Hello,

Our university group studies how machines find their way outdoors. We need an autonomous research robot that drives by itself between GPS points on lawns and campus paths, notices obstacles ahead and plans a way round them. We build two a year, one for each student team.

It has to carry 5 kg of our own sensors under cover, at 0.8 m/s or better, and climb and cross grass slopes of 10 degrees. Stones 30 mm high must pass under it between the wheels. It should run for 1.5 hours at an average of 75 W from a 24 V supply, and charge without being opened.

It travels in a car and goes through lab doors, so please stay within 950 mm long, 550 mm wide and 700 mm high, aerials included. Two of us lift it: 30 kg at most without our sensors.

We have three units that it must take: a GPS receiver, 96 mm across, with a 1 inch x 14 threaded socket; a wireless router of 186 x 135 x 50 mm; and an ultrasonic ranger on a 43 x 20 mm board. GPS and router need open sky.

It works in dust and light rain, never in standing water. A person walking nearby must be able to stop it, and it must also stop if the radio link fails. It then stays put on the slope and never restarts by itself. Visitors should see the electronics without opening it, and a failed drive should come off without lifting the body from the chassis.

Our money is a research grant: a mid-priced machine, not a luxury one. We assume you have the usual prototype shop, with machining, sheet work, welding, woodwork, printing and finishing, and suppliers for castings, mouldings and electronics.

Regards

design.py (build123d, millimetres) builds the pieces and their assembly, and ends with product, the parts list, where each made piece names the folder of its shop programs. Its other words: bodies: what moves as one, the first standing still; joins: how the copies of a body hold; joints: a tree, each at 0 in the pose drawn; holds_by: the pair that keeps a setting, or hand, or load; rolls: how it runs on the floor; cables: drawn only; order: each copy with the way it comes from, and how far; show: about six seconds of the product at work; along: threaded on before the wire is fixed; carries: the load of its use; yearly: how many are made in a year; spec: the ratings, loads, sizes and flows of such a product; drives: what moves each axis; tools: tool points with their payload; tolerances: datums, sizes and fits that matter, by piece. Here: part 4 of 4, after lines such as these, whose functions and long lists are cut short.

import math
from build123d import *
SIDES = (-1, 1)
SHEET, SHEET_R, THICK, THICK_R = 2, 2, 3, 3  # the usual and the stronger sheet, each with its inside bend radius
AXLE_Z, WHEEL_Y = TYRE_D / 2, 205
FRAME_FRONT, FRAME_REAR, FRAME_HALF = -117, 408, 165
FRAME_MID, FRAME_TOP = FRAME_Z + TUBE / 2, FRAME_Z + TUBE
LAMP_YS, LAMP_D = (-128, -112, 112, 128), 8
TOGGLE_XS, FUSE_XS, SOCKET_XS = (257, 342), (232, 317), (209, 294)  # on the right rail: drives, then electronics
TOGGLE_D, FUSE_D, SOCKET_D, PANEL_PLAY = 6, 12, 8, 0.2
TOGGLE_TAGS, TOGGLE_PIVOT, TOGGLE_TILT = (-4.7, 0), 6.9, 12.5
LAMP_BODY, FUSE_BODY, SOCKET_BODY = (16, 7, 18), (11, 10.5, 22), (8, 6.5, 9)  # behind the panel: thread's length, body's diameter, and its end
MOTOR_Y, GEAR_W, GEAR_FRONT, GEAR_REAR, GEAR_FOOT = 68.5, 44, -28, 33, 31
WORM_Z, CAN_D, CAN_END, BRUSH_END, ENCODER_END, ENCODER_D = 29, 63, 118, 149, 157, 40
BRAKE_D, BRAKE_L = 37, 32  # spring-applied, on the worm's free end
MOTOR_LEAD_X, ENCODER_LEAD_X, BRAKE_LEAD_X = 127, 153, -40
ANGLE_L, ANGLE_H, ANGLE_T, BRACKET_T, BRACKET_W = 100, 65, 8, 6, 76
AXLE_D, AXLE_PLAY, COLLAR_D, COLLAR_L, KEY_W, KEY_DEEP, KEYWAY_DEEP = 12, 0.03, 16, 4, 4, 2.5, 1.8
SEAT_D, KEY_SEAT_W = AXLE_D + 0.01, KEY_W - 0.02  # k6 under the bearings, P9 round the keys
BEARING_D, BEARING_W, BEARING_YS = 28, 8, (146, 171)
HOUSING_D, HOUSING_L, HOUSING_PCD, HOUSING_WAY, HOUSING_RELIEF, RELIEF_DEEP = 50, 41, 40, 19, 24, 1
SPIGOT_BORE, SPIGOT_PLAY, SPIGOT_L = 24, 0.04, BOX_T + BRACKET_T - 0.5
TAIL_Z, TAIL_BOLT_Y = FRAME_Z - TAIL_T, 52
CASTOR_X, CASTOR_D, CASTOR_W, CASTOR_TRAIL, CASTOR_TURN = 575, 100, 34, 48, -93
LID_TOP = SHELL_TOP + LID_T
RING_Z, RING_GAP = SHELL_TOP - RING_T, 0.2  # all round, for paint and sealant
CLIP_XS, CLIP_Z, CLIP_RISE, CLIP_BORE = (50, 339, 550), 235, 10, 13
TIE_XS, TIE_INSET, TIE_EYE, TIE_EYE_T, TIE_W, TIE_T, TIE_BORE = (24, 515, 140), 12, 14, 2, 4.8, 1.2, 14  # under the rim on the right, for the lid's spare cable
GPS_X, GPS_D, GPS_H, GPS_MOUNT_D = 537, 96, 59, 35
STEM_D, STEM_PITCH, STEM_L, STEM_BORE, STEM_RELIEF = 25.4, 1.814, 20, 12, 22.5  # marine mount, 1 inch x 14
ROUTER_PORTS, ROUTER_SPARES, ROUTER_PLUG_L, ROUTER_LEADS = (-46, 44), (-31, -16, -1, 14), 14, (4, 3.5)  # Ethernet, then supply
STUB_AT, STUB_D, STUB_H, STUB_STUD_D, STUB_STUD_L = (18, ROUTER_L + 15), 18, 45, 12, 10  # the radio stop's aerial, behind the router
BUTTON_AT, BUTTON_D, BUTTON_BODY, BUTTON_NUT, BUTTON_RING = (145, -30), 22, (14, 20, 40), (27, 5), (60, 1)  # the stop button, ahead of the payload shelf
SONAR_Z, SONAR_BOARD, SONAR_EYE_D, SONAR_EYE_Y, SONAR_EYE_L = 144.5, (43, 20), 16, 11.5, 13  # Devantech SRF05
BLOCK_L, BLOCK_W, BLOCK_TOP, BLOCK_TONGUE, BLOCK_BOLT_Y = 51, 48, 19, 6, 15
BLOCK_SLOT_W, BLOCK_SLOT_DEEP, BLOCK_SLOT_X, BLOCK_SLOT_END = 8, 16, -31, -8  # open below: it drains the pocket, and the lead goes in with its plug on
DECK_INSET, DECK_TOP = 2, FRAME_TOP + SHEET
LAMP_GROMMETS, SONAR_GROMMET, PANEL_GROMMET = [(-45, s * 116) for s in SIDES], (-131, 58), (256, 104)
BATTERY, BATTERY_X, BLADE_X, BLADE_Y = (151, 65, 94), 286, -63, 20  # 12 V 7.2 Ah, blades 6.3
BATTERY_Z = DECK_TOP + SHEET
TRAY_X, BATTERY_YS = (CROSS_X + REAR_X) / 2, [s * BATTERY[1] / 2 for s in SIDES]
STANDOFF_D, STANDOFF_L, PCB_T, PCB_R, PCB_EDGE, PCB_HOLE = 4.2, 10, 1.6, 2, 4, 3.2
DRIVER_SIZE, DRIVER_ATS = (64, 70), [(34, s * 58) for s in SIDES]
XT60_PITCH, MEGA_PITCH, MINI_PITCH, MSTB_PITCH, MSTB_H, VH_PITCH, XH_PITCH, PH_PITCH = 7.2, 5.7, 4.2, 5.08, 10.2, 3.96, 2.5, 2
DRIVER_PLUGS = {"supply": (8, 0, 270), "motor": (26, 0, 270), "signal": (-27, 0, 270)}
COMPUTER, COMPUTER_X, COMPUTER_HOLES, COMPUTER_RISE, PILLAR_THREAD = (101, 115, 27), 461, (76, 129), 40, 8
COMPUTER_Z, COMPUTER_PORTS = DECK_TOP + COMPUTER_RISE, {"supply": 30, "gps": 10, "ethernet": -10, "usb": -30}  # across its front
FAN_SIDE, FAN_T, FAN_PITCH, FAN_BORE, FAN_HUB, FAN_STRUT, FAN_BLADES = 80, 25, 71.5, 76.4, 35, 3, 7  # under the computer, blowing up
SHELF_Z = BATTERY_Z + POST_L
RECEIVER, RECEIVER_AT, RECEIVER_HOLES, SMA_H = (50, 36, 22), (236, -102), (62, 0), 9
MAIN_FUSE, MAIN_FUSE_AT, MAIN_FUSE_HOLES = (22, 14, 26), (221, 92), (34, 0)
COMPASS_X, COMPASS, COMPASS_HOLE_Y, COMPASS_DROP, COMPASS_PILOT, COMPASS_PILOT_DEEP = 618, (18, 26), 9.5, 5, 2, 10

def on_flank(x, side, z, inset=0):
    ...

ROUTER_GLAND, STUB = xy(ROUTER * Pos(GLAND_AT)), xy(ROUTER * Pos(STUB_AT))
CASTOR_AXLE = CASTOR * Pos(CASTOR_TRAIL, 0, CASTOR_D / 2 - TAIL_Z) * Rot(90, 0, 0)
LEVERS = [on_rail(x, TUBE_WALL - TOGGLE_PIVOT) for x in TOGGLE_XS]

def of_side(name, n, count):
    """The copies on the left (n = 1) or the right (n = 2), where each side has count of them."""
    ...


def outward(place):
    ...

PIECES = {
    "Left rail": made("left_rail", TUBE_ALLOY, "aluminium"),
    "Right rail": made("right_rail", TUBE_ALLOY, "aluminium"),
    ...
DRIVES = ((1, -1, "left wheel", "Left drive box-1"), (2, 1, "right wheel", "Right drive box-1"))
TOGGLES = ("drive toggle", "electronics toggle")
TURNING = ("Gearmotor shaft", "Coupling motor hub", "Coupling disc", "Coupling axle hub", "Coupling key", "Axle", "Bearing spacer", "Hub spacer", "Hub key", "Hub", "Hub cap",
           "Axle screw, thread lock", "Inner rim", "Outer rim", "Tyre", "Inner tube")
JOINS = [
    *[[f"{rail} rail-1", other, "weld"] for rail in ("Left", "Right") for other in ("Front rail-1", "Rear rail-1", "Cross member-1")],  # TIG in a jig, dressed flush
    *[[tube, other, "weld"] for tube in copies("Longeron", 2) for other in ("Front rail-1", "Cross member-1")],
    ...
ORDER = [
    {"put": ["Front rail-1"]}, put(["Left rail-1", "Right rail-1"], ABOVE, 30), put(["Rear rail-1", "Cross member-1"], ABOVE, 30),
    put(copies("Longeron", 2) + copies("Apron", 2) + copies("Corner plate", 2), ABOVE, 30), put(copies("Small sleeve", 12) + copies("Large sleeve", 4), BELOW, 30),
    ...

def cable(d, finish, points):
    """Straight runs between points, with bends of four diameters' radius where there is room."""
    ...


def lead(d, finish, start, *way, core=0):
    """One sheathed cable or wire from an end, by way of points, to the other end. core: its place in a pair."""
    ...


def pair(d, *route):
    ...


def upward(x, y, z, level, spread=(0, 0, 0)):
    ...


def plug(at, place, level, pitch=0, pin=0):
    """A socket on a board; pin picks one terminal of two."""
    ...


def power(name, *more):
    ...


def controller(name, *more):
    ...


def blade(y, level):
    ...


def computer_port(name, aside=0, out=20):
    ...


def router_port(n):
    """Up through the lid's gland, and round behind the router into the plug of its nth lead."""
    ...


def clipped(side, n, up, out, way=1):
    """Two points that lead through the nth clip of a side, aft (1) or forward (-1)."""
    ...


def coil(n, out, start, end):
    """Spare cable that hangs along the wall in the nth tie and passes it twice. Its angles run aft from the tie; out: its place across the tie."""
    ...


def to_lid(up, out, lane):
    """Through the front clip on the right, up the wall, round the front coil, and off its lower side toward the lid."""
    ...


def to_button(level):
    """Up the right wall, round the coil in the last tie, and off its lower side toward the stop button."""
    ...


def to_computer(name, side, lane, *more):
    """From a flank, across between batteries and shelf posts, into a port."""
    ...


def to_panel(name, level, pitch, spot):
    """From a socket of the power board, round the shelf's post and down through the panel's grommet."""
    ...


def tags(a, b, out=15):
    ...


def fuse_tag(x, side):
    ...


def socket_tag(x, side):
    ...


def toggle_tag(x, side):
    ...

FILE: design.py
def side_cables(side, name, at):
    y, grommet = side * MOTOR_Y, LAMP_GROMMETS[side > 0]
    lamps = [(lamp, grommet[1] + (lamp - side * 120) / 3) for lamp in LAMP_YS if lamp * side > 0]
    brake_way, brake_level = (grommet[0] + 4.5, grommet[1]), 236 + 4 * side
    return [
        *pair(2.8, power(f"{name} driver", 216 + 4 * side, MSTB_PITCH), plug(at, DRIVER_PLUGS["supply"], 216 + 4 * side, MSTB_PITCH)),
        *pair(2.6, plug(at, DRIVER_PLUGS["motor"], 210, VH_PITCH), upward(MOTOR_LEAD_X, y, AXLE_Z + WORM_Z + CAN_D / 2 + 1, 210, (0, 1.6, 0))),
        lead(3.5, GREY, controller(f"{name} driver", 208), plug(at, DRIVER_PLUGS["signal"], 208)),
        lead(3.5, GREY, controller(f"{name} encoder", 230), upward(ENCODER_LEAD_X, y, AXLE_Z + WORM_Z + ENCODER_D / 2 + 3, 230)),
        lead(3, BLACK, power(f"{name} brake", brake_level), (*brake_way, brake_level), (*brake_way, AXLE_Z + WORM_Z),
             ((BRAKE_LEAD_X, y + side * BRAKE_D / 2, AXLE_Z + WORM_Z), (0, side * 10, 0), (0, 0, 0))),
        *[wire for k, (lamp, way) in enumerate(lamps) for wire in pair(
            1.3, controller(f"{name} lamps", 210 + side * (8 * k - 4), XH_PITCH), (grommet[0] - 2, way, 210 + side * (8 * k - 4)), (grommet[0] - 2, way, FRAME_MID),
            ((FRAME_FRONT + LAMP_BODY[2] + 3, lamp, FRAME_MID), (18, 0, 0), (0, LAMP_D / 4, 0)))],
    ]


RED, BLACK, GREY = "red plastic", "black plastic", "grey plastic"
BLADES = [y + s * BLADE_Y for y in BATTERY_YS for s in SIDES]  # minus and plus of the left battery, then of the right
SONAR_LEAD_X, SONAR_SAG_Z, OVER_BATTERY = FRAME_FRONT + BLOCK_SLOT_X, 122, BATTERY_Z + BATTERY[2] + 2
COIL_R, COIL_PITCH, COIL_LANE, BIGHT_Z, SMA_X = 40, 5.2, 4, 360, RECEIVER_AT[0] + RECEIVER[0] / 2 - 8

# Rails
#   24 V, 10.5 A at both motors' rating, 15.5 A for 12 s: two 12 V batteries in series with the 15 A main fuse in their link; insulated receptacles and 2.5 mm2 to the power board's XT60 (30 A).
#   Charging, 2 A: from the front socket through a diode, so that the socket is never live. Gas rises to the tail's slots.
#   24 V motors, 9 A (14 A for 12 s): by a Mega-Fit plug (23 A) through the slow 10 A fuse; then one 16 A stop relay, one 12 A plug and a pair of 1.5 mm2 to each driver board.
#   24 V electronics, 1.4 A: by 1 mm2 through the 2 A fuse and the rear toggle to the stop chain and both converters; the bench socket feeds the converters alone, through a diode.
#   12 V, 2 A converter, 1.6 A drawn: computer, router, GPS, stop receiver, and the fan, which runs whenever the electronics are on and keeps the shell full of filtered air.
#   5 V, 2 A converter, 0.2 A drawn: controller, encoders, sonar, compass, lamps.
# Motors: each on its own H-bridge board (60 V MOSFETs) by a 10 A plug and a pair of 1.5 mm2, 4.5 A rated and 7 A peak; PWM, enable and the measured current by five cores to the controller.
#   Each gate driver's inputs have 10k in series, so that a line left high gives under 0.5 mA once the relays have cut the board's supply.
# Slope: 10 degrees on grass (rolling resistance 0.08) with the payload ask 4.1 N m of each wheel straight up, and 5.1 N m of one at the worst heading, against 5.6 N m rated.
# Overload: the controller holds each motor under 7 A and its 30 s root mean square under 4.5 A, which allows 7 A for 12 s. That is 70% of the driver board's 10 A fuse,
#   140% of the slow drive fuse (which holds 150%) and 103% of the main fuse (110%): they blow only on a short, or on the 30 A of a motor that stalls with no limit.
# Brakes: two cores each to the power board, 0.2 A. With no current their springs give at least 4.8 N m at each wheel, against 3.9 N m at the worst heading on that slope.
# Encoders: four cores each to the controller's two interrupt inputs. Sonar: four cores to its capture input. Compass: four cores to its I2C bus.
# Lamps: a pair each to the controller's MOSFET. GPS: RS-232 to the computer, its supply joining in the plug. Router: Ethernet. Controller: a USB serial cable.
# Stop: the drive toggle, the latching button on the lid, the radio receiver's contact, the contact of a self-holding relay and the controller's run line are in series with the coils of all three relays and both brakes;
#   any of them cuts the drives and brakes the robot. The latching stop button on the hand transmitter, or a lost link, opens the receiver's contact.
#   The holding relay then drops and stays out, even if the link returns with the run line high: only a fresh rise of that line picks it up.
#   Its second contact tells the controller (five cores, with run, battery gauge and 5 V), which drops run, enable and PWM, and raises run again only on the operator's new start command.
#   The controller also drops the run line if a motor that it drives draws no current, as after a blown fuse.
# Plugs: like plugs on a board have like pins. The logic switch has the only Mini-Fit Jr; drive toggle and the lid's stop button, which are in series and may be swapped, have JST PH of 2 poles;
#   serial lead, stop receiver and the controller's link have JST PH of 3, 4 and 5 poles.
#   JST XH of 2 poles are outlets (12 V, lamps), of 3 the brakes, of 4 the sensors (5 V, two signals, ground), of 5 the drivers' signals. JST VH take charger, bench supply and motors.
# The switchgear is wired and its tags are sleeved on the bench; the crimped ends are latched into their plugs once they have passed the rail.
# The five leads to the lid rise along the right wall to coils that hang in releasable ties under the rim. The last half turn lets the lid be raised by 200, and can't sag to the boards;
#   with the ties opened, the lid can be laid on the ground while plugged in. The gland grips and seals the router's leads.
CABLES = [
    lead(3.5, RED, blade(BLADES[3], 284), power("battery", 284, XT60_PITCH, -1)),
    lead(3.5, BLACK, blade(BLADES[0], 284), power("battery", 284, XT60_PITCH, 1)),
    *[lead(3.5, RED, blade(y, level), upward(MAIN_FUSE_AT[0] + dx, MAIN_FUSE_AT[1], DECK_TOP + MAIN_FUSE[2], level)) for y, dx, level in ((BLADES[1], -6, 300), (BLADES[2], 6, 292))],
    *pair(2, *to_panel("charger", 207, VH_PITCH, (-6, -2.5)), tags(*(socket_tag(SOCKET_XS[0], s) for s in SIDES[::-1]), 28)),
    *pair(2.8, *to_panel("drive fuse", 226, MEGA_PITCH, (-3, 4)), tags(*(fuse_tag(FUSE_XS[0], s) for s in SIDES[::-1]))),
    *pair(2.1, *to_panel("logic switch", 213, MINI_PITCH, (0.5, -6)), (FUSE_XS[1] - 12, 100, FRAME_MID), tags(fuse_tag(FUSE_XS[1], -1), toggle_tag(TOGGLE_XS[1], 1), 26)),
    cable(1.6, RED, [fuse_tag(FUSE_XS[1], 1), (FUSE_XS[1] + FUSE_D / 4, 128, FRAME_MID), (toggle_tag(TOGGLE_XS[1], -1)[0], 128, FRAME_MID), toggle_tag(TOGGLE_XS[1], -1)]),
    *pair(1.6, *to_panel("bench", 219, VH_PITCH, (6, -1)), tags(*(socket_tag(SOCKET_XS[1], s) for s in SIDES[::-1]), 28)),
    *pair(1.3, *to_panel("drive switch", 233, PH_PITCH, (4, 5)), tags(*(toggle_tag(TOGGLE_XS[0], s) for s in SIDES[::-1]), 20)),
    *[wire for side, name, at in zip(SIDES, ("left", "right"), DRIVER_ATS) for wire in side_cables(side, name, at)],
    lead(4, GREY, power("controller", 224), controller("supply", 224)),
    lead(3.5, GREY, power("receiver", 210), upward(RECEIVER_AT[0] - 14, RECEIVER_AT[1], DECK_TOP + RECEIVER[2], 210)),
    lead(3, BLACK, controller("sonar", 210), (*SONAR_GROMMET, 210), (*SONAR_GROMMET, SONAR_SAG_Z), (SONAR_LEAD_X, BLOCK_W / 2 + 17, SONAR_SAG_Z), (SONAR_LEAD_X, BLOCK_W / 2 + 5, SONAR_Z),
         ((FRAME_FRONT - BLOCK_L + 3, 0, SONAR_Z), (BLOCK_L + BLOCK_SLOT_X - 3, 0, 0), (0, 0, 0))),

    lead(3.5, BLACK, power("computer", 247), (150, 120, 247), *clipped(1, 1, 3, 2), *to_computer("supply", 1, 20)),
    lead(3, BLACK, power("gps", 253), (140, 128, 253), *clipped(1, 1, 2.5, -2.5), *to_computer("gps", 1, 26, 4)),
    lead(2.8, BLACK, power("fan", 241), (150, -120, 241), *clipped(-1, 1, 3.5, 0), (410, -100, CLIP_Z), ((COMPUTER_X, -FAN_SIDE / 2, DECK_TOP + FAN_T - 2), (0, -42, 0), (0, 0, 0))),
    lead(ROUTER_LEADS[1], BLACK, power("router", 247), (100, 130, 247), *to_lid(2.5, 1, -COIL_LANE), *router_port(1)),
    lead(ROUTER_LEADS[0], "blue plastic", *to_computer("ethernet", 1, 32)[::-1], *clipped(1, 1, -3, 0, -1), *to_lid(-3, 0, 0), *router_port(0)),
    lead(2.8, BLACK, upward(SMA_X, RECEIVER_AT[1], DECK_TOP + RECEIVER[2] + SMA_H, OVER_BATTERY), (SMA_X, 125, OVER_BATTERY), *to_lid(1, -3.5, COIL_LANE),
         upward(*STUB, LID_TOP - STUB_STUD_L, BIGHT_Z)),
    lead(2.8, BLACK, power("stop button", 260), *to_button(260), upward(*BUTTON_AT, LID_TOP + BUTTON_RING[1] - BUTTON_BODY[2], BIGHT_Z)),
    lead(4, BLACK, controller("serial", CLIP_Z), (5, -125, CLIP_Z), *clipped(-1, 0, 0, 2.5), *clipped(-1, 1, 0, 2.5), *to_computer("usb", -1, 20)),
    lead(3, GREY, controller("compass", CLIP_Z), (-60, -122, CLIP_Z), *[point for n in range(3) for point in clipped(-1, n, 0, -2.5)], (COMPASS_X - 20, -45, CLIP_Z),
         ((COMPASS_X, 0, RING_Z - COMPASS_DROP - PCB_T - 5), (0, 0, -40), (0, 0, 0))),
    lead(5, BLACK, upward(GPS_X, 0, LID_TOP + STEM_L, BIGHT_Z), *coil(1, 0, -202.5, 427.5), on_flank(CLIP_XS[2] + 32, 1, CLIP_Z, TIE_INSET).position, *clipped(1, 2, 0, 0, -1),
         (430, 30, OVER_BATTERY), (378, COMPUTER_PORTS["gps"] - 3, OVER_BATTERY), computer_port("gps", -3, 24.5)),
]

product = {
    "name": "Autonomous outdoor research robot, differential drive",
    "yearly": 2,
    "pieces": PIECES,
    "bodies": {
        "frame": [],
        **{wheel: [*(f"{name}-{n}" for name in TURNING), *of_side("Bearing inner ring", n, 2), *of_side("Wheel bolt", n, 4), *of_side("Wheel nut", n, 4)] for n, _, wheel, _ in DRIVES},
        "castor fork": ["Castor fork-1"],
        "castor wheel": ["Castor wheel-1"],
        "fan": ["Fan rotor-1"],
        **{name: [f"Toggle lever-{n}"] for n, name in enumerate(TOGGLES, 1)},
    },
    "joins": JOINS,
    "joints": [
        *[{"name": wheel, "type": "hinge", "on": "frame", "moves": wheel, "at": [0, side * WHEEL_Y, AXLE_Z], "axis": [0, -1, 0]} for _, side, wheel, _ in DRIVES],
        {"name": "castor swivel", "type": "hinge", "on": "frame", "moves": "castor fork", "at": [CASTOR_X, 0, TAIL_Z], "axis": [0, 0, 1]},
        {"name": "castor wheel", "type": "hinge", "on": "castor fork", "moves": "castor wheel", "at": tuple(CASTOR_AXLE.position), "axis": outward(CASTOR_AXLE)},
        {"name": "fan", "type": "hinge", "on": "frame", "moves": "fan", "at": [COMPUTER_X, 0, DECK_TOP + FAN_T / 2], "axis": [0, 0, 1]},
        *[{"name": name, "type": "hinge", "on": "frame", "moves": name, "at": tuple(place.position), "axis": [0, 0, 1], "range": [0, 2 * TOGGLE_TILT],
           "holds_by": [f"Toggle lever-{n}", f"Toggle switch-{n}"]} for n, (name, place) in enumerate(zip(TOGGLES, LEVERS), 1)],
    ],
    "drives": [{"joint": wheel, "by": [f"Worm gearbox-{n}", f"Gearmotor shaft-{n}"], "rated": 5.6, "peak": 9, "speed": 540, "brake": True} for n, _, wheel, _ in DRIVES],
    "rolls": {"along": [-1, 0, 0], "wheels": [["left wheel", "Tyre-1"], ["right wheel", "Tyre-2"], ["castor wheel", "Castor wheel-1"]]},
    "tools": [{"on": "Payload shelf-1", "at": [BATTERY_X, 0, SHELF_Z + THICK], "payload_kg": 5}],
    "carries": [{"on": ["Payload shelf-1"], "newtons": 50}],
    "cables": CABLES,
    "order": ORDER,
    "tolerances": {
        "Axle": {"general": "ISO 2768-mK", "features": [{"at": [0, SEAT_D / 2, BEARING_W / 2], "size": [-0.009, 0.002], "ra": 0.8}]},  # 12 k6
        "Bearing housing": {"general": "ISO 2768-mK", "features": [{"at": [BEARING_D / 2, 0, HOUSING_L / 2], "size": "H7"}]},
        "Motor bracket": {"general": "ISO 2768-mK", "features": [{"at": [SPIGOT_BORE / 2, BRACKET_T / 2, 0], "size": "H7"}]},
        "Hub": {"general": "ISO 2768-mK", "features": [{"at": [-AXLE_D / 2, 0, 0], "size": "H7"}]},
    },
    "show": [
        {"move": {name: 2 * TOGGLE_TILT for name in TOGGLES}, "seconds": 0.3},
        {"light": True, "move": {"fan": 360}, "seconds": 0.4},
        {"move": {"roll": 120, "castor swivel": -CASTOR_TURN}, "seconds": 1},
        {"move": {"roll": 900}, "seconds": 2.5},
        {"move": {"roll": 700, "castor swivel": -CASTOR_TURN - 180}, "seconds": 1.2},
        {"move": {"roll": 450}, "seconds": 1},
    ],
    "spec": {"grams": 23000, "volts": 24, "watts": 75, "run_hours": 1.5, "use": "outdoor"},
}
